We sell low-priced remote-control toys and want a small toy space robot for children from six years, with its own hand-held remote.
It will be played with on tables and hard indoor floors, and it will be handled roughly.

1. Volume and cost: 100,000 sets a year. This is a cheap product, so cost decides between options that both work.
2. Look: yellow and black, with two big lit eyes, ear aerials, two arms with claw hands, and feet that look like crawler tracks.
3. Size: robot within 145 mm wide, 105 mm deep and 145 mm high, head facing forward and arms in any position. Remote within 120 x 85 x 35 mm.
4. Mass: robot under 300 g with its battery.
5. Driving: forward, back and turning on the spot, at 0.2 m/s or more. A hard start must not throw it on its back.
6. Posing: the head turns at least 40 degrees each way and the arms swing up through at least 80. Every pose holds, also with a 5 g trinket in a hand.
7. Remote: nine commands, working across a living room, on AA cells.
8. Play: melodies, and a response to a hand waved up to 150 mm in front, telling left from right.
9. Supply: 3.7 V, rechargeable, 0.4 h of driving per charge, recharged from an ordinary USB-C lead within 2.5 h.
10. Abuse: 67 N pull along an arm, 67 N across an arm, 133 N press on the head, 0.45 N m twist of the head. Nothing may come off or break.
11. Safety: batteries reachable only with a tool, by screws that stay in their doors. No hair or fingers in the gears. A jammed wheel must not cause overheating. Whatever sticks up above the head must give way in a fall.

# The design

## What the brief demands of the structure

Two load cases size most of the robot.

- **Press on the head, 133 N.** It runs down the neck and body to the floor. The driven axle lies 8 mm behind the neck axis and the front rollers 26.5 mm ahead of it. Each driven wheel therefore takes 133 x 26.5 / 34.5 / 2 = 51 N, and each roller 15 N.
- **Pull across an arm, 67 N.** At the claw, 41.8 mm from the elbow, this makes 2.8 N m in a joint that must still look like a toy's elbow. It is the hardest case.

Driving is light work by comparison. At the 300 g limit the robot weighs 2.9 N.

## Main choices

| Question | Chosen | Alternative, and why it loses |
|---|---|---|
| Track-like feet | Wheels hidden in pods, steered by speed difference | Real belts add two wearing parts, their tension and an open gap for hair |
| Motor position | Both across the robot, in a member between the pods | Across a 28.5 mm pod, the motor with its shaft is too long at 31 mm; along the pod, it needs a crown gear to turn the drive |
| Reduction | Three spur stages | Two equal stages of 7.4:1 on a 9-tooth pinion need 67 teeth, a 33.5 mm gear on a 28 mm wheel |
| Head and arms | Posed by hand, held by rubber rings | Five more motors with gears and leads, in a cheap toy |
| Body split | Front and rear, through neck and shoulder axes | A left-right split puts a seam down the belly and leaves the shoulders to be fastened separately |

## Getting 0.2 m/s from a small motor

A size 130 motor turns at 11,500 rpm unloaded. Stages of 9:36, 10:36 and 10:38 give 54.7:1, so a 28 mm tyre runs at 210 rpm, or 0.31 m/s.

| At one wheel | mN m |
|---|---|
| Tyre slips at the latest: 1.5 N x 0.9 x 14 mm | 19 |
| Motor rated: 0.5 x 54.7 x 0.73 | 20 |
| Motor stalled behind its driver: 1.93 x 54.7 x 0.73 | 77 |

By these figures the tyre slips just before the motor passes its rating, but 5 % is too little to rely on: grip and gear losses have to be measured. At rated torque the motor still turns at 11,500 x (1 - 0.5/1.93) = 8,500 rpm, which gives 0.23 m/s.

For turning on the spot, the front rollers must slide sideways. With half the weight on them, the drag is 1.5 N x 0.3 x 34.5 mm = 16 N mm. The tyres, 113 mm apart, overcome that with 0.14 N each. The rollers are therefore smooth acetal with a crowned rim.

The axle runs in a bush on the inside and, by a 3.5 mm collar, in the gear cover on the outside. Under 51 N its worst bending stress is about 143 MPa, at the collar's inner edge.

The head rides 90 mm above the driven axle, so a hard start can lift the nose. Two round runners behind the cross member, 2.5 mm off the floor, catch the robot at 12 degrees.

## A neck that turns, holds and stops

The head's floor turns on a 13 mm journal and rests on a 15.5 mm shoulder. The press puts 133 N on 52 mm², or 2.6 MPa. A screwed cap squeezes a rubber ring by 20 % for friction.

A lug on the cap meets ribs in the head at 45 degrees each way, which also protects the leads. The 0.45 N m twist loads it with 450 / 9.65 = 47 N.

## Arms without fasteners in the body

Each shoulder is a 10 mm peg with a 14 mm flange, laid in the body seam with a ring round it. The shells trap it when they close. Arm and trinket need about 6 mN m there; the ring should give about 100, an estimate to be tested.

The elbow's eye turns on a 4.9 mm pivot seated in both halves of the forearm, so both cheeks share a sideways pull. The elbow stop lies on the arm's centre line, so the same mouldings make left and right arms.

## Pieces, materials and processes

At 100,000 a year nearly every plastic piece repays an injection mould. Outer walls are mostly 1.6 mm, with 1 degree of draft on faces and 0.6 on bosses. Screw wells lie along the draw.

| Pieces | Material | Process |
|---|---|---|
| Body, head, pod and remote shells, face plate, doors | yellow ABS | injection moulded |
| Collar, cross member, pod frames, forearms, claws, mask, panels, chest insert | ABS, mostly black | injection moulded, side cores where holes cross the draw |
| Upper arms, gear covers, wheels, rollers, pinions, output gears, bushes, neck cap | acetal | injection moulded |
| Compound gears | PA6, to run against the acetal pinions and output gears; each pod's two compound gears also mesh with each other, and that pair's wear is to be tested | injection moulded |
| Ears | TPU, to bend in a fall | injection moulded |
| Lenses, diffusers | polycarbonate | injection moulded |
| Tyres; keypad | natural rubber; silicone | compression moulded |
| Drive axles | C10C steel | cold headed, knurled, nickel plated |
| Four boards | FR4 | etched, placed, reflowed |

Motors, cell, speaker, switch, rings, pins, contacts, connectors and 45 tapping screws are bought.

## Power, leads and the jammed wheel

A 300 mAh lithium polymer cell sits behind a door in the back. Driving with the eyes lit draws 2 x 280 + 60 + 30 = 650 mA, so it lasts 0.46 h. At 0.21 A it recharges in 1.4 h plus the taper.

The slide switch connects the cell either to the robot or to the charger, so the robot cannot drive while charging. I accept that for one simple switch.

A jammed motor draws 3.7 V / 4.8 ohm = 0.77 A. The controller cuts it after half a second, and each motor has its own resettable fuse.

Motor leads rise through an 8 mm hole in the cross member's lid. The head's five leads pass through a slot in the neck, with slack for turning. No leads enter the arms.

In the collar, two infrared emitters flash in turn on either side of one receiver. That gives the direction of a wave.

## Building and opening it

1. Build each pod with its motor, gears, axle and wheel. Drop both on the lid of the cross member, then screw on the tub and the main board.
2. Mount the head on the collar and run its lead through the neck.
3. Lay the body front face down. Add collar and head, sensor board, arms and cross member.
4. Plug in the leads while the rear shell stands 40 mm off. Close it with four screws, which also clamp the collar and the cross member.
5. Fit the cell, hook in its door and tighten the door's screw.

For service, the cell's connector lifts out on its leads. The same four screws open the body.

## Check against the brief

| Target | Verdict |
|---|---|
| Cheap product | Not costed; moulds, bought parts and assembly still to be priced |
| Look | Met: yellow and black, two lit eyes, ear aerials, claw hands, and pods with a crawler's outline |
| Robot size | Missed in depth: 130 x 91 x 128 mm with both arms straight ahead, but the shoulders have no stop. Led past the turned head, one arm can point back while the other points ahead, which makes 2 x 64.6 = 129 mm against 105; each shoulder needs a stop that still leaves its 80 degrees |
| Remote size | Met: about 104 x 75 x 30 mm |
| Under 300 g | About 240 g estimated; to be weighed |
| 0.2 m/s | Met by calculation: 0.23 m/s at rated torque |
| Turning on the spot; hard start | To be tested |
| Head 40, arms 80 degrees | Met: 45 each way, and 97 with the head forward and the elbow nearly straight |
| Poses hold with 5 g | To be tested |
| Nine commands, AA cells | Met: nine keys, two cells |
| Radio range, hand wave, melodies | To be tested |
| 3.7 V, 0.4 h driving | To be tested: 0.46 h by calculation, but constant sound would leave 0.35 h; the controller must therefore hold melodies to a tenth of the driving time, a limit still to be programmed, for 300 / (650 + 0.1 x 200) = 0.45 h |
| USB-C charge in 2.5 h | To be tested; under 2 h expected |
| 67 N along an arm | To be tested; first yield estimated near 80 N |
| 67 N across an arm | Missed: bruising expected from about 25 N and tearing near 80 N; the weakest point, and the elbow must grow |
| 133 N press | To be tested; first yield estimated near 165 N |
| 0.45 N m twist | To be tested; 47 N on the stop |
| Battery doors | Met: a hook and one captive screw each |
| Gears out of reach | Met: closed gear case |
| Jammed wheel | Cut-off and fuse fitted; heating to be tested |
| Soft aerials | TPU; to be tested |

The elbow is my main trade-off. A sideways 2.8 N m over a 9.6 mm eye puts at least 290 N on its rim. I expect local bruising from about 25 N and tearing near 80 N, so the margin is small. A thicker elbow would hold more, but would spoil the slim arm. An estimate can be wrong by more than that margin, so I count this need as missed. A torn arm has broken edges, so before release the eye, the fork round it and the link that carries the eye must grow, at the price of a plumper arm, and pass the 67 N pull. Still to be worked out are the eye's diameter and depth, the sections of fork and link, and the room that a plumper arm needs to swing past pod and head. The model that follows still has the slim elbow.

Ground clearance is about 2 mm, under the gear cases, which suits hard floors and not carpet.

design.py (build123d, millimetres) builds the pieces and their assembly, and ends with product, the parts list, where each made piece names the folder of its shop programs. Its other words: bodies: what moves as one, the first standing still; joins: how the copies of a body hold; joints: a tree, each at 0 in the pose drawn; stops: copies that meet at the end of a range; couples: gears, screws, belts and cables; rolls: how it runs on the floor; cables: drawn only; order: each copy with the way it comes from, and how far; show: about six seconds of the product at work; set: formed after fitting; along: threaded on before the wire is fixed; beside: lies by the product; yearly: how many are made in a year; spec: the ratings, loads, sizes and flows of such a product; drives: what moves each axis; tools: tool points with their payload. Part 1 of 3:

FILE: design.py
"""R/C space robot: a moulded toy on two driven wheels, with a posable head and arms, and its remote."""

import math
from bisect import bisect
from functools import cache
from itertools import accumulate

from build123d import *


# The face looks toward -y and the robot's left is +x. The plane y = 0 holds the neck axis, the shoulder axis and the body seam.

# Mouldings
WALL, RIB, DRAFT, PIN_DRAFT = 1.6, 1.2, 1, 0.6
LIP, LIP_H = 0.8, 1.2  # stepped lip along a seam
PLAY = 0.15  # round a piece in its seat

# Tapping screws 2.2 mm and what takes them
SCREW_D, STUB_SCREW, SHORT_SCREW, LONG_SCREW, FRAME_SCREW = 2.2, 6, 6.5, 8, 9.5
BOSS_D, PILOT_D, CLEAR_D, WELL_D, WELL_BORE, WELL_FLOOR = 4.6, 1.75, 2.4, 7.2, 4.8, 1.4
LUG_T, LUG_W = 1.6, 6.4  # a lug that a shell screw clamps
FOOT_T, FOOT_L, TONGUE_T = 3.6, 26, 3  # the stouter lugs that carry the body and the pods
BOARD_T, BOARD_HOLE = 1.2, 2.4

# Each battery door has a hook and one captive M2 screw in a brass insert. The screw forms its way through the door's narrow hole once, and then hangs there by its neck
CAPTIVE_D, CAPTIVE_PITCH, CAPTIVE_L, CAPTIVE_NECK_D, CAPTIVE_NECK_L, CAPTIVE_HOLE = 2, 0.4, 6, 1.4, 2.4, 1.7
INSERT_D, INSERT_L, INSERT_BOSS_D, INSERT_DEPTH = 3, 4, 6, 5.6
DOOR_T, DOOR_SKIN, DOOR_FLOOR, HOOK_W, HOOK_L = 2.8, 1.4, 1.2, 10, 1.8

HEAD_TURN, ARM_DROP, FOREARM_RISE = -11, 45, 16

# Body. A ring is (half width at the seam, height at the seam, depth, height at that depth, fullness).
BELLY_RINGS = [(21, 6.8, 18.5, 7.1, 3.2), (26.3, 9.3, 24, 9.6, 3.2), (29, 15, 28.3, 15, 3.1), (30.6, 25, 31.5, 23, 3), (32.6, 37, 33, 31, 2.8), (34.7, 50, 33.5, 37.5, 2.6), (35.6, 63, 33.2, 42.3, 2.5)]
CHEST_RINGS = [BELLY_RINGS[-1], (35.1, 69, 30.3, 50.5, 2.35), (33.2, 74, 27.2, 56.7, 2.25), (29, 76.6, 25.2, 59.8, 2.2)]
FRONT_RIDGE = [CHEST_RINGS[-1], (27.6, 76.8, 24.4, 60.5, 2.2), (26.6, 78.1, 23.9, 61.7, 2.2), (24.5, 78.5, 21.7, 63.1, 2.2)]
BACK_RINGS = [(31.3, 29.2, 21.5, 29.6, 3.4), (32.6, 37, 22.3, 37, 3.3), (34.7, 50, 22.6, 50, 3.2), (35.6, 63, 22.6, 63, 3.2), (35.1, 69, 22.4, 68.8, 3.4), (33.2, 74, 22, 73.6, 3.8), (29, 76.6, 20.4, 76.1, 4)]
BACK_RIDGE = [BACK_RINGS[-1], (27.6, 76.8, 18.3, 76.4, 3.5), (26.6, 78.1, 17.3, 77.8, 3.5), (24.5, 78.5, 15.3, 78.2, 3.5)]
SEAM_LIP_Z = (32, 55)
BODY_SCREW_X, BODY_SCREW_Z = 25.5, (35, 69.5)
BODY_SCREWS = [(s * BODY_SCREW_X, t / 2, z) for z, t in zip(BODY_SCREW_Z, (FOOT_T, LUG_T)) for s in (1, -1)]  # on the back of their lugs
BELLY_W, BELLY_FOOT_W, BELLY_Z, BELLY_SAG, BELLY_R, BELLY_T = 40.4, 39, (19, 45.6), 3.6, 6, 1.2
BELLY_PEGS, PEG_D, BELLY_PAD_Y = [(-12, 38), (12, 38), (0, 27)], 2.2, -27.5
STAKE_D, STAKE_H = 3.6, 0.9
CHEST_W, CHEST_FOOT_W, CHEST_Z, CHEST_PROUD, CHEST_SEAT_Y = 20.8, 17.6, (53.8, 59), 0.7, -23.5
BELLY_BAND, CHEST_BAND = (1.8, 0.4), (1.8, 0.5)  # width and depth of the step along each one's upper edge

# Back of the body
PACK_W, PACK_Z, PACK_Y = 45, (29.8, 75.4), 25
BAY_W, BAY_Z, BAY_Y = 39, (39.3, 60.3), 15.6
DOOR_W, DOOR_Z, DOOR_SCREW_Z = 41.4, (38, 66.3), 63
PACK_PLUG, PACK_PLUG_X, PACK_PLUG_Z = (4.5, 5.9, 9), 16.7, 51  # the pack's connector lies beside it and lifts out on its leads
LEAD_WINDOW, LEAD_WINDOW_Z = (4.8, 6.2), 42.6  # in the floor of the bay; a JST PH plug passes it
CELL_SIZE, CELL_X, FOAM_T, FENCE_X = (31.5, 6, 20), -3.3, 1, 13.6  # pouch cell 602030 on foam tape, with 1 mm under the door to swell
USB_X, USB_Y, USB_SHELL, USB_MOUTH, CHARGE_LAMP_X = -13, PACK_Y - 0.2, (8.94, 3.16, 6.8), (8.34, 2.56, 6.2), -6.3  # USB-C receptacle: width, height, depth
SWITCH_Z, SWITCH_PITCH, SWITCH_TRAVEL, SWITCH_Y = 70.3, 15, 3, 18  # panel slide switch

# Collar and neck
COLLAR_FRONT = [(23.5, 78.5, 21, 63.6, 2.2), (23.3, 79.3, 20.9, 64.9, 2.2), (21.3, 82, 17.3, 71, 2.2)]
COLLAR_BACK = [(23.5, 78.5, 14.5, 78.5, 3.5), (23.3, 79.3, 14.4, 79.3, 3.5), (21.3, 82, 13, 82, 3.5)]
COLLAR_LEDGE, DECK_Z = 1.5, 71.6
BOWL = [(DECK_Z, 15, 15, 9.4), (83, 20.3, 18, 11.4)]  # height, half width, depth to the front and to the back
EMITTER_X, EMITTER_AT, RECEIVER_AT, WINDOW_D = 10.5, (-12.4, 67.6), (-14.6, 66.6), 3.3
SENSORS = [(EMITTER_X, *EMITTER_AT), (-EMITTER_X, *EMITTER_AT), (0, *RECEIVER_AT)]
COLLAR_LUG_ROOT = COLLAR_FRONT[0][0] - COLLAR_LEDGE - 0.3
COLLAR_SCREW_X, COLLAR_SCREW_Z = 23, 60.6  # they fix the collar to the body front
SENSOR_FIELD_W, SENSOR_FIELD_H = 28, 0.3  # the raised field round the three windows
SENSOR_Y, SENSOR_SCREW_X, SENSOR_SCREW_Z = -11, 14.5, 57.5
RECEIVER_STANDOFF = SENSOR_Y - BOARD_T - RECEIVER_AT[0]
SCREEN_Y, SCREEN_Z = (-18.4, SENSOR_Y - BOARD_T - 0.3), (63.5, DECK_Z - 1)  # a rib on each side of the receiver keeps the emitters' light off it
NECK_D, NECK_TOP = 15.5, 82.4
JOURNAL_D, JOURNAL_TOP, NECK_SCREW_X, NECK_SLOT = 13, 86.3, 4.3, (3.8, 9.6)
CAP_D, CAP_T, CAP_LUG_W, CAP_LUG_R, STOP_RIB, NECK_RANGE, SLEEVE_L = 17.2, 2, 3.6, 10.6, 3, 45, 18
RING_CORD, RING_GAP = 1.5, 1.1  # friction ring of the neck; with the end play taken up it is squeezed by 20 %

# Head; its origin lies on the neck axis at the height of the eyes
EYE_Z, EYE_X, HEAD_R, WAIST, HEAD_BACK, HEAD_EDGE_R = 104.7, 21, 18.8, 15.8, 17, 6
FACE_SEAM, FACE_Y, FACE_STEP, FACE_EDGE_R = -19.2, -23.8, 0.4, 1.8
DRUM_D, DRUM_Z = 25.5, NECK_TOP + 0.1 - EYE_Z
BRACE_X, BRACE_Y, BRACE_Z, BRACE_T = 29.5, 3.1, -10, 2
CROWN_RIB_Z = 11.2
FACE_SCREW, NAPE_SCREW = (31.8, -10.3), (24, 9.5)
GRILLE_Y, GRILLE_PITCH, GRILLE_D, GRILLE_ROWS = 4.5, (3.2, 2.7), 1.6, (4, 6, 6, 6, 4)
SPEAKER_D, SPEAKER_H, SPEAKER_Y, SPEAKER_Z = 23, 4.5, 2.5, 12.6
RING_R, LENS_R, RING_Y, LENS_SAG, LENS_T = 16.2, 13.7, -25.4, 3.6, 1.2
EYE_FLOOR_Y, DIFFUSER_T, LENS_FLANGE_T, EYE_WINDOW_R, DIFFUSER_RINGS = -20.5, 1.1, 1, 12.3, (3.5, 6.5, 10)
BRIDGE_Z, BRIDGE_Y, BRIDGE_T, BRIDGE_CHIN = (-10.4, 8.3), -23.5, 1.5, 4.5
EYE_BOARD, EYE_BOARD_Y, MASK_SCREW_Z, EYE_POST = (52, 19), -13, 5.5, (9.4, 7.8)
EAR_Y, EAR_X, EAR_R, EAR_T, EAR_TIP, EAR_TIP_R = -2, 39.9, 9, 3, (11, 19), 4.3
EAR_HEEL, EAR_BEVEL, EAR_HUB_D, EAR_HUB_H, EAR_DIMPLE_D = (-2.2, 1.2), 1.2, 13.6, 5.4, 7.6
EAR_PIN_X, EAR_PIN_D, EAR_TONGUE = 34.2, 3.6, (9, 3)

# Arms; in their own frames x runs along the limb and z points away from the body
SHOULDER_Z, SHOULDER_X, SHOULDER_D, SHOULDER_L, UPPER_ARM = 63.7, 36.3, 13.2, 14, 18
SHOULDER_PEG_D, SHOULDER_PEG_L, SHOULDER_BORE_D, SHOULDER_FLANGE_D, SHOULDER_FLANGE_T = 10, 4.9, 5.4, 14, 2
SHOULDER_RING, SHOULDER_GROOVE_W, SHOULDER_SQUEEZE, SHOULDER_PAD_D = (SHOULDER_PEG_D, RING_CORD), 2, 0.14, 14.6
LINK = [(3.5, 0.8, 10.2, 8.6), (9.5, 3.8, 12.8, 8.6), (11.4, 6.8, 13.8, 8.4), (12, 8, 13.8, 7.8), (17, 8, 13.8, 7.8)]  # along the limb, from, to, width
LINK_CORES, LINK_CORE_D = ((7.6, 9.4), (10.9, 11.2)), 2  # along the limb, and how far out each ends
ELBOW_X, ELBOW_EYE_D, ELBOW_EYE_Z, ELBOW_RING = 46.5, 9.6, (-2.3, 3.8), (5, 1)
ELBOW_RECESS_D, ELBOW_RING_GAP = 7.6, 0.7  # the friction ring lies sunk in the eye, whose rim bears on the inner cheek
PIVOT_D, PIVOT_SEAT = 4.9, 0.8  # the pivot's end stands in the inner cheek, so that both cheeks bear a sideways pull
ELBOW_STOP, ELBOW_LUG_R = 15, 6  # so many degrees short of straight, a lug on the eye meets a rib in the fork
CHEEK_D, CHEEK_Z, FORK_X = 9.6, (-6.5, 7.9), 6.2
FOREARM_OUTER = [(4.7, 2.6, 7.8, 2.6, 5), (6.3, 10, 7.8, 10, 3.2), (7.7, 18, 7.8, 18, 2.3), (8, 22, 7.8, 22, 2.2), (7.2, 23.6, 7, 23.5, 2.2)]
FOREARM_INNER = [(4.7, 2.6, 5.6, 2.6, 3), (6.3, 10, 6.3, 10, 2.5), (7.7, 18, 7.2, 18, 2.2), (8, 22, 7.6, 22, 2.2), (7.2, 23.6, 6.8, 23.5, 2.2)]
FOREARM_WALL, FOREARM_SCREW_X = 1.4, 16.5
WRIST_X, WRIST_D, WRIST_Z, WRIST_DISH = 29, 13.4, (-6.3, 4.2), (9.6, 0.3)
CLAW_Z, CLAW_TONGUE_W, CLAW_TONGUE_Z, CLAW_PIN_D = (-6, 1.2), 7.8, (-2.6, 1.2), 4
CLAW_PIN_TIP = 1.8  # it stands in a socket of the inner half
FINGER = [(33.2, 4), (33.2, 7), (36, 7.4), (43, 7), (46.4, 4.5), (47, 1.2), (44.2, 1.2), (43.8, 3.6), (41.8, 4.6), (38.2, 4.6), (38.2, 2.4), (39.2, 1.4)]

# Pods; an outline is the hull of circles (y, z, radius)
POD_IN, POD_OUT, POD_EDGE_R = 36.5, 65, 4
POD = [(-30, 15.5, 13), (12, 17.3, 13), (-3, 37, 10.5)]
PANEL_INSET, PANEL_T, PANEL_FIELD = 4.6, 1.3, 4
PANEL_REBATE = (1.3, 0.7)  # width and depth of the step in the shell round the panel
PANEL_PEGS = [(-24, 17), (-5, 31), (13, 20)]
POD_SCREWS, POD_WELL_X = [(-32.5, 17), (-3.2, 40.5)], 52
PLATE_X, RECESS_Y, RECESS_T = POD_IN + 1.5, -20.5, 1.3
SOLE_Y, SOLE_TOP = (-33.2, -14), 16.4  # where the black sole and the wheel slot begin

# Cross member and drives
CHASSIS_Y, CHASSIS_Z, CHASSIS_R, CHASSIS_WALL = (-17.5, 20), (3, 29), 4, 1.75
CHASSIS_SCREW_X, CHASSIS_SCREW_Y, CRADLE_X = 32, (-12.5, 14.8), (17.5, 24.5)
RAMP_X, RAMP_Y, RAMP_ANGLE = 27.3, -3, 16  # between its end blocks the underside rises to the belly
SKID_X, SKID_Y, SKID_Z, SKID_R, SKID_W = 22, 20.5, 2.5, 6, 2.4  # two round runners catch the robot when a hard start lifts its nose
SPIGOT_D, SPIGOT_BOSS_D = 3.7, 5  # the lid's bosses enter the tongues of the pods
MOTOR_D, MOTOR_FLATS, MOTOR_L, MOTOR_BOSS_D, MOTOR_SHAFT_D, MOTOR_SHAFT_L = 20.1, 15.1, 25, 6.1, 2, 6  # size 130
MOTOR_RPM, MOTOR_RATED, MOTOR_STALL, MOTOR_TAB = 11500, 0.0005, 0.0025, 6.6
MOTOR_OHMS, DRIVER_OHMS = 3.7, 1.1  # the winding; bridge, shunt and resettable fuse together
JAW_L, JAW_GRIP = 7, 0.05  # jaws on the pod frame grip the motor's can
MODULE, SHIFT, BACKLASH = 0.5, 0.35, 0.1
PINION_TEETH, BIG_TEETH, SMALL_TEETH, OUTPUT_TEETH = 9, 36, 10, 38
RATIO, EFFICIENCY = BIG_TEETH / PINION_TEETH * BIG_TEETH / SMALL_TEETH * OUTPUT_TEETH / SMALL_TEETH, 0.73
PINION_X, GEAR_X, GEAR_W, GEAR_L, OUTPUT_X, OUTPUT_W = 38.4, (39.3, 43.3), 2.5, 7, 47, 3.2
PINION_L, PINION_PRESS = POD_IN + MOTOR_SHAFT_L - PINION_X, 0.03  # on a plain shaft; a flat punch presses it until it meets the shaft's end
OUTPUT_HUB_D, OUTPUT_HUB_L, RUNNING_FIT = 4.6, 4.5, 0.12
PRESS, LEAD_IN = 0.05, 0.2  # on the axle's plain diameter; its knurls are 0.15 larger in diameter and are not drawn
PIN_D, GEAR_PIN_X, GEAR_PIN_L, IDLER_PIN_X, IDLER_PIN_L = 2, 37.6, 14, 40, 20
AXLE_D, AXLE_X, AXLE_L = 2.5, 38.5, 21.5
AXLE_COLLAR_D = 3.5  # it runs in the gear cover, whose bore clears the knurl; output gear and wheel are pressed up to it
BUSH_D, BUSH_L, BUSH_FLANGE_D, BUSH_FLANGE_T, BUSH_SEAT_X = 4.5, 1.8, 5.8, 0.8, 41.5
CASE_X, CASE_WALL, COVER_T, COVER_SCREWS = 51.2, 1.3, 1.4, [(-9.5, 9.2), (4.4, 37.3)]
TYRE_D, RIM_D, TYRE_STRETCH, WHEEL_X, WHEEL_W = 28, 24, 0.6, 53.2, 7
IDLER_D, IDLER_X, IDLER_W = 12, 46.5, 7
MOTOR_AT, WHEEL_AT, IDLER_AT, SECOND_GEAR_ANGLE = Vector(-1, 15), Vector(8, TYRE_D / 2), Vector(-26.5, IDLER_D / 2), 112
MAIN_BOARD_X, MAIN_BOARD_Y, MAIN_BOARD_Z = 20, (-24, 12.5), 32
WING_X, WING_Y = (-19.3, -4.5), USB_Y - 1.2  # the board's wing carries the charger and its socket to the back wall
MAIN_POST_X, MAIN_POST_Y, MOTOR_WAY_Y, MOTOR_WAY_D = 16.6, (-12.5, 9.1), 10.5, 8  # the motors' JST PH plugs, 5.8 x 4.5, pass the lid
PH, PICO = (2, 3.9, 4.5, 6, 8), (1.25, 3, 3.2, 4.2, 5.7)  # JST PH and Molex PicoBlade: pitch, length beyond the pins, width, height bare and plugged
SOCKETS = {"battery": (15.8, 2.4, 2, PH), "switch": (-15.3, 2.4, 3, PH), "left motor": (9, 9.4, 2, PH), "right motor": (-9, 9.4, 2, PH), "head": (0, 4, 5, PICO), "sensor": (-12, -20.4, 5, PH)}  # x, y, ways, series
EYE_SOCKETS = {"head": (0, 0, 5, PICO), "speaker": (7.4, 0, 2, PICO)}  # the head lead's plug, 8 x 3.2, passes the slots of neck and cap
SENSOR_PADS = [(x, 0) for x in (-4, -2, 0, 2, 4)]


def meeting(a, to_a, b, to_b):
    """The point at these distances from a and b, on the left of the way from a to b."""
    apart = (b - a).length
    return a + (b - a).normalized().rotate(Axis.Z, math.degrees(math.acos((to_a**2 + apart**2 - to_b**2) / (2 * to_a * apart)))) * to_a


SECOND_GEAR_AT = WHEEL_AT + Vector(MODULE * (SMALL_TEETH + OUTPUT_TEETH) / 2, 0).rotate(Axis.Z, SECOND_GEAR_ANGLE)
FIRST_GEAR_AT = meeting(MOTOR_AT, MODULE * (PINION_TEETH + BIG_TEETH) / 2, SECOND_GEAR_AT, MODULE * (SMALL_TEETH + BIG_TEETH) / 2)
GEARS_AT = (FIRST_GEAR_AT, SECOND_GEAR_AT)
GEAR_CASE = [(-8, 10, 6.4), (WHEEL_AT.X, WHEEL_AT.Y, 10.4), (SECOND_GEAR_AT.X, SECOND_GEAR_AT.Y, 10), (FIRST_GEAR_AT.X, FIRST_GEAR_AT.Y, 10)]
ELBOW_AT = Vector(-UPPER_ARM * math.cos(math.radians(ARM_DROP)), SHOULDER_Z - UPPER_ARM * math.sin(math.radians(ARM_DROP)))

# Remote, standing at the robot's left; in its own frame z points out of its face and y toward the antenna
REMOTE_STANDS_AT, REMOTE_TURN = (145, 21), -55
REMOTE_OUTLINE = [(0, -25.4), (10, -26), (19, -30.6), (28, -34.6), (37, -32.6), (45, -24), (50.3, -10), (52, 5), (49, 19), (39.5, 28.4), (25, 32.3), (11, 30.4), (0, 29.8)]
REMOTE_SEAM, REMOTE_TOP, REMOTE_EDGE_R, PLATEAU_INSET, PLATEAU_H = 16, 26.4, 5, 6.5, 1.2
AERIAL_D, AERIAL_TIP, AERIAL_FOOT, AERIAL_FOOT_Y, AERIAL_FOOT_TOP = 6, 40, (24, 9), 33.2, 16
SHIELD = [(50, -34), (50, -13), (44, -5), (44, 3), (42, 13), (43, 20), (35, 24.5), (16, 19.5), (11.6, 11), (7, 16)]  # right half of the raised face
BEZEL_W, BEZEL_H, DOME, DOME_H = 2, 0.6, (7, 9.4), 1.8  # round each ring of keys, and inside it
TRAY, TRAY_GROOVES, TRAY_DEPTH = [(10.5, -12.8), (7.8, -1.2)], ((7, -15.2), (11, -17.4)), 0.4  # sunk field and two grooves below the oval key
KEY_RING_AT, KEY_RING, KEY_RING_W, KEY_GAP, KEY_TOP = (27.3, 1.6), (12.6, 15), 4.8, 3, 29.6
KEY_ARC, KEY_ARC_W, KEY_ARC_ANGLES = (15.6, 18), 6.6, ((-128, -99), (-93, -62))
KEY_OVAL, KEY_OVAL_Y, LAMP_Y = (15.6, 12), 7.3, 20.5
REMOTE_BOARD_Z, KEYPAD_T, KEY_WEB_T, KEY_WEB_W, LAMP_STANDOFF = 20, 2.6, 0.6, 1.8, 0.9
TACT_H, PLUNGER_D, PLUNGER_GAP = 1.6, 2.4, 0.2  # each key stands over a tactile switch 5.1 x 5.1, which snaps after 0.25 mm at 1.6 N
REMOTE_SCREWS = [(s * x, y) for x, y in ((37, 21.5), (29, -28.5)) for s in (1, -1)]
REMOTE_BOARD_SCREWS = [KEY_RING_AT, (-KEY_RING_AT[0], KEY_RING_AT[1]), (0, -10)]
AA_D, AA_L, AA_Y, AA_Z, AA_CRADLE_X = 14.3, 50.3, (-7.5, 7.5), 8.75, 21  # AA cells
AA_BAY, AA_ROOF, REMOTE_DOOR, REMOTE_DOOR_SCREW_X, CONTACT_T = (56, 30.2), 16.4, (71, 32.6), 31.8, 0.4
BARB_Y, BARB_W, BARB_Z, BARB_OUT = 12.8, 1.6, (7, 15), 0.55  # a lanced tongue on each contact snaps over a ledge in the bay's end wall
REMOTE_SOCKET = (-38, KEY_RING_AT[1], 2, PICO)

# ---------------------------------------------------------------- features

X, Y, Z = Vector(1, 0, 0), Vector(0, 1, 0), Vector(0, 0, 1)
BOTH = (1, -1)
FAR = 200


def slope(degrees):
    return math.tan(math.radians(degrees))


def cut(*tools):
    add(tools, mode=Mode.SUBTRACT)


def front(y):
    """The plane at y as seen from the front: x to the right, z up."""
    return Plane.XZ.offset(-y)


def rear(y):
    """The plane at y as seen from behind: x to the left, z up."""
    return Plane((0, y, 0), x_dir=-X, z_dir=Y)


def beside(x):
    """The plane at x as seen from the robot's left: y to the right, z up."""
    return Plane.YZ.offset(x)


def level(z):
    return Plane.XY.offset(z)


def peg(at, way, d, length, draft=PIN_DRAFT):
    """A boss or hole, d across at its start, that narrows along way; a negative draft widens it."""
    plane = Plane(at, z_dir=way)
    return Solid.make_cone(d / 2, d / 2 - length * slope(draft), length, plane) if draft else Solid.make_cylinder(d / 2, length, plane)


def rim(part, way):
    """The edges round the last flat face along way."""
    return max(part.faces().filter_by(GeomType.PLANE), key=lambda f: f.center().dot(way)).outer_wire().edges()


def prism(plane, outline, height, draft=DRAFT):
    """The outline, raised from the plane with draft; a negative height goes behind the plane."""
    face = outline.faces()[0]
    face = face if face.normal_at().Z > 0 else -face
    solid = Solid.extrude_taper(face, (0, 0, abs(height)), draft) if draft else Solid.extrude(face, (0, 0, abs(height)))
    return plane * (solid if height > 0 else solid.mirror(Plane.XY))


def bar(xs, ys, zs):
    return Solid.make_box(*(abs(b - a) for a, b in (xs, ys, zs)), Plane((min(xs), min(ys), min(zs))))


def span(middle, size):
    return middle - size / 2, middle + size / 2


def slab(x=(-FAR, FAR), y=(-FAR, FAR), z=(-FAR, FAR)):
    return bar(x, y, z)


def polygon(points):
    return Face(Wire.make_polygon([Vector(*p) for p in points]))


def oblong(us, vs, r=0):
    face = polygon([(min(us), min(vs)), (max(us), min(vs)), (max(us), max(vs)), (min(us), max(vs))])
    return face.fillet_2d(r, face.vertices()) if r else face


def disc(u, v, r):
    return Face(Wire.make_circle(r, Plane((u, v, 0))))


def hull(circles, grow=0):
    """The outline that is stretched round circles (u, v, radius), listed anticlockwise."""
    rounds = [(Vector(u, v), r + grow) for u, v, r in circles]
    pairs = list(zip(rounds, rounds[1:] + rounds[:1]))
    out = [(b - a).normalized().rotate(Axis.Z, -math.degrees(math.acos((ra - rb) / (b - a).length))) for (a, ra), (b, rb) in pairs]
    edges = []
    for k, ((a, ra), (b, rb)) in enumerate(pairs):
        edges.append(Edge.make_tangent_arc(a + out[k - 1] * ra, out[k - 1].rotate(Axis.Z, 90), a + out[k] * ra))
        edges.append(Edge.make_line(a + out[k] * ra, b + out[k] * rb))
    return Face(Wire(edges))


def turned(profile):
    """The solid of a profile (radius, z) about the z axis."""
    return Solid.revolve(Plane.XZ * polygon(profile), 360, Axis.Z)


def softened(solid, way, r):
    """The solid with the rim of its last face along way rounded."""
    return solid.fillet(r, rim(solid, way))


def pilot(tip, way, depth):
    """The pilot hole of a tapping screw, with its lead-in."""
    return Plane(tip, z_dir=way) * turned([(0, -0.2), (PILOT_D / 2 + 0.5, -0.2), (PILOT_D / 2, 0.3), (PILOT_D / 2 - depth * slope(PIN_DRAFT), depth), (0, depth)])


def well(face, way, depth):
    """The hole that a screw is dropped into: it opens along way, and its floor lies behind the face that it clamps."""
    r = WELL_BORE / 2
    return Plane(face, z_dir=way) * turned([(0, -0.2), (CLEAR_D / 2, -0.2), (CLEAR_D / 2, WELL_FLOOR), (r, WELL_FLOOR), (r + depth * slope(PIN_DRAFT), depth), (0, depth)])


def lug(plane, outline, hole, way, t=LUG_T, d=CLEAR_D):
    """A lug of this outline, about the plane, with its screw hole; it thins along way, the direction of draw."""
    centre, reach = plane.from_local_coords(hole), 12
    wedge = prism(Plane(centre - way * reach, x_dir=plane.z_dir, z_dir=way), oblong(span(0, t + 2 * reach * slope(PIN_DRAFT)), (-20, 20)), 2 * reach, PIN_DRAFT)
    return (prism(plane.offset(-t), outline, 2 * t, 0) & wedge) - peg(centre - plane.z_dir * (t / 2 + 0.1), plane.z_dir, d, t + 0.2, -PIN_DRAFT if t > LUG_T else 0)


def door_hook(edge):
    """The tongue that a door is hooked in by. The plane lies on the door's face, with x along that edge and y across the door."""
    return edge * prism(beside(-HOOK_W / 2), polygon([(0.5, -DOOR_T), (0.5, -WALL - 0.1), (-HOOK_L, -WALL - 0.1), (-HOOK_L, 0.3 - DOOR_T), (0.8 - HOOK_L, -DOOR_T)]), HOOK_W, 0)


def hook_slot(edge):
    """The gap in a door's ledge, behind the wall, that takes the hook."""
    return edge * bar(span(0, HOOK_W + 0.4), (-HOOK_L - 0.5, -PLAY), (-DOOR_T - 2, -WALL))


def within(form, *tools):
    """The tools, trimmed to the form."""
    return [s for tool in tools for s in (tool & form).solids()]


# ---------------------------------------------------------------- sculpted shells

PAST = 1.6  # a form runs this far past its seam


def half_ring(w, z, depth, tip, n, lean, steps=16):
    """Half a superellipse from the seam at (w, 0, z) over (0, -depth, tip); its ends lean in by lean, the draft."""
    reach = Vector(0, -depth, tip - z)
    turns = [k * math.pi / 400 for k in range(401)]
    rise = [math.sin(t) ** (2 / n) if 0 < k < 400 else 0 for k, t in enumerate(turns)]
    fine = [Vector((w - lean * depth * r) * math.copysign(abs(math.cos(t)) ** (2 / n), math.cos(t)), 0, z) + reach * r for t, r in zip(turns, rise)]
    run = [0, *accumulate((b - a).length for a, b in zip(fine, fine[1:]))]
    spots = [(bisect(run, s := run[-1] * k / steps) - 1, s) for k in range(1, steps)]
    points = [fine[0], *(fine[i] + (fine[i + 1] - fine[i]) * ((s - run[i]) / (run[i + 1] - run[i])) for i, s in spots), fine[-1]]
    back = [reach / -depth + X * lean * s for s in BOTH]
    points = [fine[0] + back[0] * PAST, *points, fine[-1] + back[1] * PAST]
    over = min(round(PAST / 4 + (w < 10), 1), 1.4)
    curve = Edge.make_spline(points, parameters=[-over, *range(steps + 1), steps + over])
    return Wire([curve, Edge.make_line(points[-1], points[0])])


def eased(rows, count):
    """Rings at even steps, on curves that pass through the given ones and never overshoot them."""
    steps = [math.dist(a[:4], b[:4]) for a, b in zip(rows, rows[1:])]
    rates = [[(v - u) / h for u, v in zip(a, b)] for a, b, h in zip(rows, rows[1:], steps)]
    slopes = [rates[0], *([2 * p * q / (p + q) if p * q > 0 else 0 for p, q in zip(a, b)] for a, b in zip(rates, rates[1:])), rates[-1]]
    out = []
    for i in range(count):
        s, k = i * sum(steps) / (count - 1), 0
        while k < len(steps) - 1 and s > steps[k]:
            s, k = s - steps[k], k + 1
        t, h = s / steps[k], steps[k]
        out.append([(1 + 2 * t) * (1 - t) ** 2 * a + t * (1 - t) ** 2 * h * p + t * t * (3 - 2 * t) * b + t * t * (t - 1) * h * q for a, b, p, q in zip(rows[k], rows[k + 1], slopes[k], slopes[k + 1])])
    return out


def sunk(profile, by):
    """A profile (width, height) moved inward, its two closed ends included."""
    line = [Vector(0, profile[0][1]), *(Vector(*p) for p in profile), Vector(0, profile[-1][1])]
    inward = [(b - a).normalized().rotate(Axis.Z, 90) for a, b in zip(line, line[1:])]
    return [p + (m + n) * (by / (1 + m.dot(n))) for p, m, n in zip(line[1:], inward, inward[1:])]


def rings(rows, count, inset=0):
    rows = eased(rows, count)
    near = [(rows[max(k - 1, 0)], rows[min(k + 1, count - 1)]) for k in range(count)]
    flare = [max(0, (b[0] - a[0]) / max(b[1] - a[1], 0.5) * (r[1] - r[3]) / r[2]) for r, (a, b) in zip(rows, near)]
    sides, tips = sunk([r[:2] for r in rows], inset), sunk([r[2:4] for r in rows], inset)
    return [half_ring(s.X, s.Y, t.X, t.Y, r[4], slope(1.5) + f) for r, s, t, f in zip(rows, sides, tips, flare)]


def creased(*bands):
    """One solid through several runs of rings (rows, count), with a crease where two runs meet."""
    runs = [rings(*band) for band in bands]
    for lower, upper in zip(runs, runs[1:]):
        upper[0] = lower[-1]
    skins = [f for run in runs for f in Shell.make_loft(run).faces()]
    return Solid(Shell([Face(runs[0][0]), *skins, Face(runs[-1][-1])])).fix()


@cache
def front_form(inset=0):
    """The front half of the body, or the same surface further in."""
    if inset:
        return Solid.make_loft(rings(BELLY_RINGS + CHEST_RINGS[1:], 21, inset))
    return creased((BELLY_RINGS, 13), (CHEST_RINGS, 8), (FRONT_RIDGE, 7))


@cache
def back_form(inset=0):
    return (Solid.make_loft(rings(BACK_RINGS, 15, inset)) if inset else creased((BACK_RINGS, 15), (BACK_RIDGE, 7))).mirror(Plane.XZ)


def plan(w, ahead, behind, z):
    """The collar's outline from above: round in front, nearly square behind."""
    halves = [half_ring(w, z, depth, z, rows[0][4], slope(1.5)) for depth, rows in ((ahead, COLLAR_FRONT), (behind, COLLAR_BACK))]
    curves = [h.edges().sort_by(SortBy.LENGTH)[-1] for h in halves]
    curves = [c.trim(Vector(w, 0, z), Vector(-w, 0, z)) for c in curves]
    return Wire([curves[0], curves[1].mirror(Plane.XZ)])


@cache
def collar_opening():
    w, ahead, behind = (size - COLLAR_LEDGE for size in (COLLAR_FRONT[0][0], COLLAR_FRONT[0][2], COLLAR_BACK[0][2]))
    return Solid.extrude(Face(plan(w, ahead, behind, CHEST_Z[1] + 2)), Z * 80)


# ---------------------------------------------------------------- body


def belly_outline(grow=0):
    top, foot, (z0, z1) = BELLY_W / 2 + grow, BELLY_FOOT_W / 2 + grow, BELLY_Z
    with BuildSketch() as outline:
        with BuildLine():
            ThreePointArc((-foot, z0 + 2 - grow), (0, z0 - grow), (foot, z0 + 2 - grow))
            Line((foot, z0 + 2 - grow), (top, z1 + 1.5 * grow))
            ThreePointArc((top, z1 + 1.5 * grow), (0, z1 - BELLY_SAG + grow), (-top, z1 + 1.5 * grow))
            Line((-top, z1 + 1.5 * grow), (-foot, z0 + 2 - grow))
        make_face()
        fillet(outline.vertices().group_by(Axis.Y)[0], BELLY_R + grow)
        fillet(outline.vertices().group_by(Axis.Y)[-1], 0.8)
    return outline.sketch


def chest_outline(grow=0):
    top, foot, (z0, z1) = CHEST_W / 2 + grow, CHEST_FOOT_W / 2 + grow, CHEST_Z
    face = polygon([(-foot, z0 - grow), (foot, z0 - grow), (top, z1 + grow), (-top, z1 + grow)])
    return face.fillet_2d(0.8, face.vertices())


def chassis_notch(way):
    """Where the cross member passes through a body shell."""
    (y0, y1), top = CHASSIS_Y, CHASSIS_Z[1] + 0.1
    face = polygon([(y0 - PLAY, -FAR), (way * -FAR / 4, -FAR), (way * -FAR / 4, top + (FAR / 4 - y0) * slope(PIN_DRAFT)), (y0 - PLAY, top)])
    return prism(beside(-FAR / 2), face.fillet_2d(CHASSIS_R, face.vertices().sort_by_distance((y0, top, 0))[:1]), FAR, 0)


def shoulder_seats(form, way):
    """A pad on each side of the body, with its root in the wall. way: -1 in front, 1 behind."""
    inner, outer = SHOULDER_X - SHOULDER_PEG_L + 0.1, SHOULDER_X - 0.1
    drafted, depth = prism(front(0), oblong(span(0, 2 * outer), (0, FAR)), -way * 10), 22
    pads = [peg((s * (outer - 2.5), 0, SHOULDER_Z), X * s, SHOULDER_PAD_D, 3, 0) & drafted for s in BOTH]
    roots = [prism(front(way * depth), oblong((s * (inner - depth * slope(PIN_DRAFT)), s * 40), span(SHOULDER_Z, SHOULDER_PAD_D + 1)), way * depth, PIN_DRAFT) for s in BOTH]
    return pads + within(form, *roots)


def shoulder_bores():
    """The bore of each shoulder peg, with the groove of its friction ring, which is flared at the seam to lead the ring in."""
    inner, bore, groove = SHOULDER_X - SHOULDER_PEG_L, SHOULDER_PEG_D / 2 + 0.1, SHOULDER_PEG_D / 2 + (1 - SHOULDER_SQUEEZE) * RING_CORD
    a, b = span(SHOULDER_X - SHOULDER_PEG_L / 2 - 0.1, SHOULDER_GROOVE_W)
    profile = [(0, inner - 0.5), (bore, inner - 0.5), (bore, a), (groove, a), (groove, b), (bore, b), (bore, SHOULDER_X + 1), (0, SHOULDER_X + 1)]
    flare = prism(level(a), polygon([(groove + 0.25, 0), (groove - 0.6, 2), (0.6 - groove, 2), (-groove - 0.25, 0), (0.6 - groove, -2), (groove - 0.6, -2)]), b - a, 0)
    return [Plane((0, 0, SHOULDER_Z), x_dir=Z, z_dir=X * s) * (turned(profile) + flare) for s in BOTH]


def collar_screws():
    """On the back of the collar's lugs, which thin downward."""
    return [(s * COLLAR_SCREW_X, LUG_T / 2 - (BODY_SCREW_Z[1] - COLLAR_SCREW_Z) * slope(PIN_DRAFT), COLLAR_SCREW_Z) for s in BOTH]


def seam_lip(inset, height):
    return within(front_form(inset), *(slab(x=(s * 20, s * 50), y=(-0.6, height), z=(SEAM_LIP_Z[0] - height + LIP_H, SEAM_LIP_Z[1] + height - LIP_H)) for s in BOTH))


def make_body_front():
    core = front_form(WALL / 2 - 0.2)
    sensor_tips = [(s * SENSOR_SCREW_X, SENSOR_Y - BOARD_T, SENSOR_SCREW_Z) for s in BOTH]
    screw_tips = [(x, -y, z) for x, y, z in BODY_SCREWS]
    with BuildPart() as shell:
        add(front_form() & slab(y=(-FAR, 0)))
        add(seam_lip(LIP + 0.05, LIP_H))
        cut(front_form(WALL))
        # seats of the belly panel and the chest insert, with the wall set in behind them
        add(within(core, prism(front(-20), belly_outline(WALL), 20, 0) - front_form(BELLY_T + WALL - 0.2)))
        add(within(core, *(peg((x, BELLY_PAD_Y, z), -Y, STAKE_D + 1, 8) for x, z in BELLY_PEGS)))
        add(within(core, prism(front(CHEST_SEAT_Y + WALL), chest_outline(RIB), 10, -DRAFT)))
        cut(prism(front(-20), belly_outline(PLAY), 20, 0) - front_form(BELLY_T))
        cut(prism(front(CHEST_SEAT_Y), chest_outline(0.1), 10, -PIN_DRAFT))
        cut(*(peg((x, BELLY_PAD_Y + 1, z), -Y, PEG_D + 0.3, 10) for x, z in BELLY_PEGS))
        add(within(core, *(peg(tip, -Y, BOSS_D, 32, -PIN_DRAFT) for tip in screw_tips + sensor_tips)))
        add(within(core, *(prism(front(-5), oblong((x, x * 1.6), span(z, 1)), 28, -PIN_DRAFT) for x, _, z in BODY_SCREWS)))  # ribs from the bosses to the wall
        cut(*(pilot(tip, -Y, 18 if tip[2] < SHOULDER_Z else 6.4) for tip in screw_tips), *(pilot(tip, -Y, 8) for tip in sensor_tips))
        add(shoulder_seats(core, -1))
        cut(*shoulder_bores(), collar_opening(), chassis_notch(-1))
        add(within(core, *(peg((x, -y, z), -Y, BOSS_D, 26, -PIN_DRAFT) for x, y, z in collar_screws())))
        cut(*(pilot((x, -y, z), -Y, 16) for x, y, z in collar_screws()))
    return shell.part


def backpack(inset=0):
    outline = oblong(span(0, PACK_W - 2 * inset), (PACK_Z[0] + inset, PACK_Z[1] - inset), 4 - inset)
    return softened(prism(front(BAY_Y), outline, BAY_Y + inset - PACK_Y, PIN_DRAFT), Y, 0.8 if not inset else 0.3)


def door_outline(grow=0):
    return oblong(span(0, DOOR_W + 2 * grow), (DOOR_Z[0] - grow, DOOR_Z[1] + grow), 3 + grow)


def floor_opening():
    """The body is open to the cross member, in front of the battery bay."""
    return prism(front(-2), oblong(span(0, 2 * BODY_SCREW_X + LUG_W + 1), (CHASSIS_Z[1] - 10, CHASSIS_Z[1] + 2.3)), -17, PIN_DRAFT)


DOOR_EDGE = Plane((0, PACK_Y, DOOR_Z[0]), x_dir=-X, z_dir=Y)
USB_Z = MAIN_BOARD_Z + BOARD_T + USB_SHELL[1] / 2


def usb_outline(size, grow=0):
    return oblong(span(0, size[0] + 2 * grow), span(0, size[1] + 2 * grow), size[1] / 2 - 0.3 + grow)


def lead_window():
    return prism(front(BAY_Y + 1), oblong(span(PACK_PLUG_X, LEAD_WINDOW[0]), span(LEAD_WINDOW_Z, LEAD_WINDOW[1]), 0.5), 4, 0)


def make_body_rear():
    core, ledge_y = back_form(WALL / 2 - 0.2), PACK_Y - DOOR_T
    with BuildPart() as shell:
        add(back_form() & slab(y=(0, FAR)))
        add(backpack())
        cut(back_form(WALL), backpack(WALL), *seam_lip(LIP - 0.1, LIP_H + 0.15))
        # battery bay and the ledge of its door
        add(prism(front(PACK_Y - 1), door_outline(1), DOOR_T - 1 + RIB, 0))
        add(prism(front(ledge_y), oblong(span(0, BAY_W + 2 * RIB + 0.4), (BAY_Z[0] - RIB - 0.2, BAY_Z[1] + RIB + 0.2), 2), ledge_y - BAY_Y + 1.4))
        add(peg((0, ledge_y, DOOR_SCREW_Z), -Y, INSERT_BOSS_D, ledge_y - BAY_Y + 1.4))
        cut(prism(front(ledge_y), door_outline(PLAY), -5, -PIN_DRAFT))
        cut(prism(front(ledge_y + 1), oblong(span(0, BAY_W + 0.3), (BAY_Z[0] - 0.15, BAY_Z[1] + 0.15), 0.8), ledge_y + 1 - BAY_Y))
        cut(peg((0, ledge_y, DOOR_SCREW_Z), -Y, INSERT_D, INSERT_DEPTH), hook_slot(DOOR_EDGE), lead_window())
        add(prism(front(BAY_Y - 0.5), oblong(span(FENCE_X, RIB), (LEAD_WINDOW_Z + 3.5, BAY_Z[1] + 0.5)), BAY_Y - 0.5 - ledge_y + 0.6, PIN_DRAFT))
        # room for the main board's edge, the mouth of the charging socket and the window of its lamp
        cut(prism(front(WING_Y + 0.3), oblong((WING_X[0] - 0.3, WING_X[1] + 0.3), span(MAIN_BOARD_Z + BOARD_T / 2, BOARD_T + 0.6)), 1, 0))
        cut(prism(front(PACK_Y + 1), Pos(USB_X, USB_Z) * usb_outline(USB_SHELL, PLAY), 3, 0), peg((CHARGE_LAMP_X, PACK_Y + 1, USB_Z), -Y, 1.2, 3, 0))
        # the power switch stands on two bosses behind its slot
        add([peg((s * SWITCH_PITCH / 2, SWITCH_Y, SWITCH_Z), Y, BOSS_D, PACK_Y - SWITCH_Y - 1, -PIN_DRAFT) for s in BOTH])
        cut(*(pilot((s * SWITCH_PITCH / 2, SWITCH_Y, SWITCH_Z), Y, 6) for s in BOTH))
        cut(prism(front(SWITCH_Y), oblong(span(0, 4 + SWITCH_TRAVEL), span(SWITCH_Z, 3.8), 0.5), -10, 0))
        add(within(core, *(peg(face, Y, WELL_D, 26, -PIN_DRAFT) for face in BODY_SCREWS)))
        cut(*(well(face, Y, 26) for face in BODY_SCREWS))
        add(shoulder_seats(core, 1))
        cut(*shoulder_bores(), collar_opening(), floor_opening())
    return shell.part


def make_battery_door():
    with BuildPart() as door:
        with BuildSketch(rear(PACK_Y - DOOR_T)):
            add(door_outline())
        extrude(amount=DOOR_T, taper=DRAFT)
        fillet(rim(door, Y), 0.4)
        with BuildSketch(rear(PACK_Y - DOOR_T)):  # room for the cell
            with Locations((0, sum(BAY_Z) / 2)):
                RectangleRounded(BAY_W - 0.6, BAY_Z[1] - BAY_Z[0] - 0.6, 1)
        extrude(amount=DOOR_T - DOOR_SKIN, taper=DRAFT, mode=Mode.SUBTRACT)
        add(door_hook(DOOR_EDGE))
        with Locations(rear(PACK_Y)), Locations((0, DOOR_SCREW_Z)):
            CounterBoreHole(CAPTIVE_HOLE / 2, WELL_BORE / 2, DOOR_T - DOOR_FLOOR)
    return door.part


def make_belly_panel(staked=True):
    """As moulded its pegs are plain; a hot tip then flattens them into heads inside the body."""
    with BuildPart() as panel:
        add(within(front_form(-0.2), prism(front(-20), belly_outline(), 20, 0)))
        cut(front_form(BELLY_T - 0.02))
        cut(prism(front(-20), oblong(span(0, 2 * BELLY_W), (sum(BELLY_Z) / 2, FAR)) - Pos(0, -BELLY_BAND[0] - 1) * belly_outline(1), 20, 0) - front_form(BELLY_BAND[1] - 0.2))
        add(within(front_form(WALL / 2 - 0.2), *(peg((x, BELLY_PAD_Y, z), -Y, PEG_D, 8, -PIN_DRAFT) for x, z in BELLY_PEGS)))
        add([peg((x, BELLY_PAD_Y, z), Y, *((STAKE_D, STAKE_H, 0) if staked else (PEG_D, STAKE_H * (STAKE_D / PEG_D) ** 2))) for x, z in BELLY_PEGS])
    return panel.part


def make_chest_insert():
    with BuildPart() as insert:
        with BuildSketch(front(CHEST_SEAT_Y)):
            add(chest_outline())
        extrude(amount=10, taper=DRAFT)
        add(front_form(-CHEST_PROUD), mode=Mode.INTERSECT)
        cut(bar(span(0, 2 * CHEST_W), (-40, CHEST_SEAT_Y), (CHEST_Z[1] - CHEST_BAND[0], CHEST_Z[1] + 1)) - front_form(CHEST_BAND[1] - CHEST_PROUD))
        cut(*within(front_form(0.8), prism(front(CHEST_SEAT_Y + 0.5), chest_outline(-1.4), 6)))  # cored from behind
    return insert.part


def bowl(grow=0):
    return Solid.make_loft([plan(w + grow, ahead + grow, behind + grow, z - grow * (z == DECK_Z)) for z, w, ahead, behind in BOWL], ruled=True)


@cache
def collar_rim():
    halves = [Solid.make_loft([half_ring(*row, slope(1.5)) for row in rows], ruled=True) & slab(y=(-FAR, 0)) for rows in (COLLAR_FRONT, COLLAR_BACK)]
    return halves[0] + halves[1].mirror(Plane.XZ)


def sensor_field():
    rows = [(w, z, depth + SENSOR_FIELD_H, z + (tip - z) * (depth + SENSOR_FIELD_H) / depth, n) for w, z, depth, tip, n in COLLAR_FRONT]
    return Solid.make_loft([half_ring(*row, slope(1.5)) for row in rows], ruled=True) & prism(level(60), oblong(span(0, SENSOR_FIELD_W), (-30, -5)), 30)


def sensor_room(grow=0):
    return Solid.make_loft([plan(20.6 + grow, 19.2 + grow, 5, 62), plan(20.3 + grow, 16.2 + grow, 5, DECK_Z - 1.41 + grow)], ruled=True)


def make_collar():
    (_, top, depth, tip, _), lug_z = COLLAR_FRONT[-1], BODY_SCREW_Z[1]
    under_rim = prism(beside(-30), polygon([(-depth, tip - 1), (0, top - 1), (20, top - 1), (20, 50), (-depth, 50)]), 60, 0)
    inner, half, foot = COLLAR_LUG_ROOT, LUG_W / 2, COLLAR_SCREW_Z - 3
    hanger = [(NECK_D / 2 - 0.7, DECK_Z), (NECK_D / 2 - 0.7, lug_z - half), (COLLAR_SCREW_X - half - 0.1, lug_z - half), (COLLAR_SCREW_X - half, foot), (COLLAR_SCREW_X + half, foot),
              (BODY_SCREW_X + half - 0.1, lug_z - half), (BODY_SCREW_X + half, lug_z + half), (inner, lug_z + half), (inner, 79), (19.5, 79), (15.8, DECK_Z)]
    with BuildPart() as collar:
        add(collar_rim())
        add(sensor_field())
        add(bowl(1.4) & under_rim & collar_opening())
        cut(sensor_room())
        add(within(sensor_room(1), *(prism(level(SCREEN_Z[1]), oblong(span(s * EMITTER_X / 2, RIB), SCREEN_Y), SCREEN_Z[0] - SCREEN_Z[1], PIN_DRAFT) for s in BOTH)))
        add([lug(front(0), polygon([(s * x, z) for x, z in hanger]), (s * BODY_SCREW_X, lug_z), -Z) for s in BOTH])
        cut(bowl(), *(peg((x, LUG_T, z), -Y, CLEAR_D, 2 * LUG_T, 0) for x, _, z in collar_screws()))
        # neck post and the journal that the head turns on
        add(peg((0, 0, NECK_TOP), -Z, NECK_D, NECK_TOP - DECK_Z + 0.5, -PIN_DRAFT))
        add(turned([(0, NECK_TOP), (JOURNAL_D / 2, NECK_TOP), (JOURNAL_D / 2 - 0.04, JOURNAL_TOP - 0.4), (JOURNAL_D / 2 - 0.4, JOURNAL_TOP), (0, JOURNAL_TOP)]))
        add(peg((0, 0, DECK_Z - 0.5), -Z, NECK_D + 0.6, DECK_Z - 0.5 - lug_z + half))
        cut(peg((0, 0, lug_z - half), Z, NECK_D - 2.7, JOURNAL_TOP - 7.2 - lug_z + half))
        cut(prism(level(JOURNAL_TOP + 1), oblong(span(0, NECK_SLOT[0]), span(0, NECK_SLOT[1]), 1.5), -12, PIN_DRAFT))
        cut(*(pilot((s * NECK_SCREW_X, 0, JOURNAL_TOP), -Z, 6) for s in BOTH))
        cut(*(peg(at, -Y, WINDOW_D, 10, 0) for at in SENSORS))
    return collar.part


def make_neck_cap():
    with BuildPart() as cap:
        with BuildSketch():
            Circle(CAP_D / 2)
            Rectangle(CAP_LUG_W, CAP_LUG_R, align=(Align.CENTER, Align.MIN))
            RectangleRounded(*NECK_SLOT, 1.5, mode=Mode.SUBTRACT)
        extrude(amount=CAP_T)
        with Locations(*((s * NECK_SCREW_X, 0, CAP_T) for s in BOTH)):
            Hole(CLEAR_D / 2)
    return cap.part


# ---------------------------------------------------------------- head


def goggles(grow=0):
    """Two circles joined by a hollow waist."""
    hollow = (EYE_X**2 + WAIST**2 - HEAD_R**2) / (2 * (HEAD_R - WAIST))
    p = Vector(EYE_X, 0) + Vector(-EYE_X, WAIST + hollow).normalized() * (HEAD_R + grow)
    side, waist = EYE_X + HEAD_R + grow, WAIST + grow
    arcs = [((p.X, -p.Y), (side, 0), (p.X, p.Y)), ((p.X, p.Y), (0, waist), (-p.X, p.Y)), ((-p.X, p.Y), (-side, 0), (-p.X, -p.Y)), ((-p.X, -p.Y), (0, -waist), (p.X, -p.Y))]
    return Face(Wire([Edge.make_three_point_arc(*a) for a in arcs]))


@cache
def head_form(way, inset=0, mouth=FACE_SEAM):
    """The head behind the face plate; its back has draft toward the top (way 1) or the bottom (way -1)."""
    back = Plane((0, HEAD_BACK - inset, 0), z_dir=(0, 1, way * slope(DRAFT)))
    return softened(prism(front(mouth), goggles(-inset), mouth - 2 * HEAD_BACK, 0).split(back, Keep.BOTTOM), Y, HEAD_EDGE_R - inset)


def head_screws():
    """(x, y, how far the clamped faces lie from the seam)"""
    return [(s * x, y, gap) for (x, y), gap in ((FACE_SCREW, LUG_T / 2), (NAPE_SCREW, 0)) for s in BOTH]


def ear_slots():
    return [bar((s * (EAR_PIN_X + EAR_PIN_D / 2 + 1), s * (EAR_X + 2)), span(EAR_Y, EAR_TONGUE[0] + 0.2), span(0, EAR_TONGUE[1] + 0.1)) for s in BOTH]

def grille():
    rows = [(GRILLE_Y + (k - (len(GRILLE_ROWS) - 1) / 2) * GRILLE_PITCH[1], count) for k, count in enumerate(GRILLE_ROWS)]
    return [peg(((i - (count - 1) / 2) * GRILLE_PITCH[0], y, SPEAKER_Z + 0.5), Z, GRILLE_D, 8, 0) for y, count in rows for i in range(count)]


def make_head_top():
    core = head_form(1, WALL / 2)
    with BuildPart() as top:
        add(head_form(1) & slab(z=(0, FAR)))
        cut(head_form(1, WALL, FACE_SEAM - 1), head_form(-1, LIP - 0.1, FACE_SEAM - 1) & slab(y=(FACE_SEAM + 2.8, FAR), z=(-1, LIP_H + 0.15)))
        add(within(core, *(peg((x, y, gap), Z, BOSS_D, 20, -PIN_DRAFT) for x, y, gap in head_screws())))
        add(within(core, prism(level(CROWN_RIB_Z), oblong(span(0, 2 * HEAD_R + 2 * EYE_X), span(FACE_SCREW[1], WALL)), HEAD_R, -PIN_DRAFT)))  # rib under the crown
        cut(*(pilot((x, y, gap), Z, 12) for x, y, gap in head_screws()))
        # seat of the speaker
        r = SPEAKER_D / 2 + PLAY
        seat = turned([(r - 1.6, SPEAKER_Z), (r, SPEAKER_Z), (r, SPEAKER_Z - 1.5), (r + RIB, SPEAKER_Z - 1.5), (r + RIB + 0.1, HEAD_R), (r - 1.7, HEAD_R)])
        add(within(core, Pos(0, SPEAKER_Y) * seat))
        cut(*grille(), *ear_slots())
    return top.part


def drum(inset=0):
    return softened(peg((0, 0, DRUM_Z + inset), Z, DRUM_D - 2 * inset, 10, -DRAFT), -Z, 0.5)


def make_head_bottom():
    core, sleeve_top = head_form(-1, WALL / 2), JOURNAL_TOP - RING_GAP - EYE_Z
    with BuildPart() as bottom:
        add(head_form(-1) & slab(z=(-FAR, 0)))
        add(head_form(-1, LIP + 0.05) & slab(y=(FACE_SEAM + 3, FAR), z=(-1, LIP_H)))
        add(drum())
        cut(head_form(-1, WALL, FACE_SEAM - 1), drum(WALL))
        # the drum's wall goes on inside, and ribs tie it to both lobes
        braces = [prism(level(BRACE_Z), oblong((s * DRUM_D / 3, s * BRACE_X), span(t * BRACE_Y, BRACE_T)), -10, -PIN_DRAFT) for s in BOTH for t in BOTH]
        add(within(core, peg((0, 0, BRACE_Z), -Z, DRUM_D + BRACE_T, 8, -PIN_DRAFT), *braces))
        cut(peg((0, 0, DRUM_Z + WALL), Z, DRUM_D - 2 * WALL, 13, -DRAFT))
        # thick floor that turns on the neck's journal, and the two ribs that the cap's lug meets
        add(peg((0, 0, sleeve_top), -Z, DRUM_D - WALL, 1.5, 0))
        cut(peg((0, 0, DRUM_Z - 1), Z, JOURNAL_D + 0.2, 6, 0))
        for s in BOTH:
            rib = oblong((s * CAP_LUG_W / 2, s * (CAP_LUG_W / 2 + STOP_RIB)), (CAP_D / 2 + 0.1, DRUM_D / 2))
            add(prism(level(DRUM_Z + 1), rib & disc(0, 0, (DRUM_D - WALL) / 2), JOURNAL_TOP + CAP_T - EYE_Z - DRUM_Z - 1, PIN_DRAFT).rotate(Axis.Z, -s * NECK_RANGE))
        add(within(core, *(peg((x, y, -gap), -Z, WELL_D, 20, -PIN_DRAFT) for x, y, gap in head_screws())))
        cut(*(well((x, y, -gap), -Z, 22) for x, y, gap in head_screws()))
        # pins for the ears' tongues
        add(within(core, *(peg((s * EAR_PIN_X, EAR_Y, -EAR_TONGUE[1] / 2), -Z, EAR_PIN_D + 1.4, 16, -PIN_DRAFT) for s in BOTH)))
        add([softened(peg((s * EAR_PIN_X, EAR_Y, -EAR_TONGUE[1] / 2), Z, EAR_PIN_D, EAR_TONGUE[1] + 1), Z, 0.5) for s in BOTH])
        cut(*ear_slots())
    return bottom.part


def bridge_outline(grow=0):
    z0, z1 = BRIDGE_Z[0] - grow, BRIDGE_Z[1] + grow
    return polygon([(-BRIDGE_CHIN, z0), (BRIDGE_CHIN, z0), (BRIDGE_CHIN + 6, z0 + 4), (BRIDGE_CHIN + 6, z1), (-BRIDGE_CHIN - 6, z1), (-BRIDGE_CHIN - 6, z0 + 4)])


def brow_pocket():
    """Cores out the brow from behind."""
    return prism(front(FACE_SEAM), polygon([(-5.5, BRIDGE_Z[1] + 1.4), (5.5, BRIDGE_Z[1] + 1.4), (8, WAIST - 3.1), (-8, WAIST - 3.1)]), 3)


def make_face_plate():
    with BuildPart() as plate:
        with BuildSketch(front(FACE_SEAM)):
            add(goggles(-FACE_STEP))
        extrude(amount=FACE_SEAM - FACE_Y, taper=DRAFT)
        fillet(rim(plate, -Y), FACE_EDGE_R)
        with BuildSketch(front(FACE_SEAM)):  # lip inside the head
            add(goggles(-WALL - PLAY))
            add(goggles(-WALL - PLAY - RIB), mode=Mode.SUBTRACT)
        extrude(amount=-2)
        cut(*(peg((s * EYE_X, EYE_FLOOR_Y, 0), -Y, 2 * (RING_R + 0.1), 5, -DRAFT) for s in BOTH))
        with BuildSketch(front(EYE_FLOOR_Y)):  # seat of the mask's bridge
            add(bridge_outline(0.1))
        extrude(amount=EYE_FLOOR_Y - FACE_Y, mode=Mode.SUBTRACT)
        with BuildSketch(front(FACE_SEAM)):  # ways for the light and for the mask's bosses
            with GridLocations(2 * EYE_X, 0, 2, 1):
                Circle(EYE_WINDOW_R)
            with GridLocations(0, 2 * MASK_SCREW_Z, 1, 2):
                Circle(BOSS_D / 2 + 0.25)
        extrude(amount=FACE_SEAM - FACE_Y, mode=Mode.SUBTRACT)
        cut(brow_pocket())
        # posts under the eye board, and lugs for the head screws
        with BuildSketch(rear(FACE_SEAM)):
            with GridLocations(2 * EYE_POST[0], 2 * EYE_POST[1], 2, 2):
                Circle(1.3)
        extrude(amount=EYE_BOARD_Y - FACE_SEAM, taper=PIN_DRAFT)
        x, y = FACE_SCREW
        root = EYE_X + HEAD_R - WALL - 0.6
        half = LUG_W / 2
        tab = [(x - half - 0.2, FACE_SEAM - 1), (root, FACE_SEAM - 1), (x + half, y + half), (x - half, y + half)]
        add([lug(Plane.XY, polygon([(s * u, v) for u, v in tab]), (s * x, y), Y) for s in BOTH])
    return plate.part


LENS_Y = EYE_FLOOR_Y - DIFFUSER_T
MASK_Y = LENS_Y - LENS_FLANGE_T


def make_goggle_mask():
    with BuildPart() as mask:
        with BuildSketch(front(BRIDGE_Y)):
            add(bridge_outline())
        extrude(amount=-BRIDGE_T)
        cut(*(peg((s * EYE_X, MASK_Y, 0), Y, 2 * RING_R + 0.2, 3, 0) for s in BOTH))
        add([softened(peg((s * EYE_X, MASK_Y, 0), -Y, 2 * RING_R, MASK_Y - RING_Y, DRAFT), -Y, 1.2) for s in BOTH])
        cut(*(peg((s * EYE_X, MASK_Y + 0.1, 0), -Y, 2 * LENS_R + 0.2, 4, -4) for s in BOTH))
        add([peg((0, EYE_BOARD_Y, s * MASK_SCREW_Z), -Y, BOSS_D, EYE_BOARD_Y - BRIDGE_Y - 1, -PIN_DRAFT) for s in BOTH])
        cut(*(pilot((0, EYE_BOARD_Y, s * MASK_SCREW_Z), -Y, 9) for s in BOTH))
    return mask.part


def make_lens():
    rise, flange = LENS_FLANGE_T + 1.4, RING_R - 0.1
    with BuildPart() as lens:
        with BuildSketch(Plane.XZ):
            with BuildLine():
                Polyline((LENS_R - LENS_T - 0.1, rise - 0.7), (LENS_R - LENS_T, 0), (flange, 0), (flange, LENS_FLANGE_T), (LENS_R, LENS_FLANGE_T), (LENS_R - 0.05, rise))
                TangentArc((0, rise + LENS_SAG), (LENS_R - 0.05, rise), tangent=(1, 0))
                TangentArc((0, rise + LENS_SAG - LENS_T), (LENS_R - LENS_T - 0.1, rise - 0.7), tangent=(1, 0))
                Line((0, rise + LENS_SAG - LENS_T), (0, rise + LENS_SAG))
            make_face()
        revolve(axis=Axis.Z)
    return lens.part


def make_diffuser():
    with BuildPart() as diffuser:
        with BuildSketch(Plane.XZ):
            Rectangle(RING_R - 0.1, DIFFUSER_T, align=Align.MIN)
            with Locations(*((r, DIFFUSER_T - 0.1) for r in DIFFUSER_RINGS)):
                Circle(0.5)
        revolve(axis=Axis.Z)
    return diffuser.part
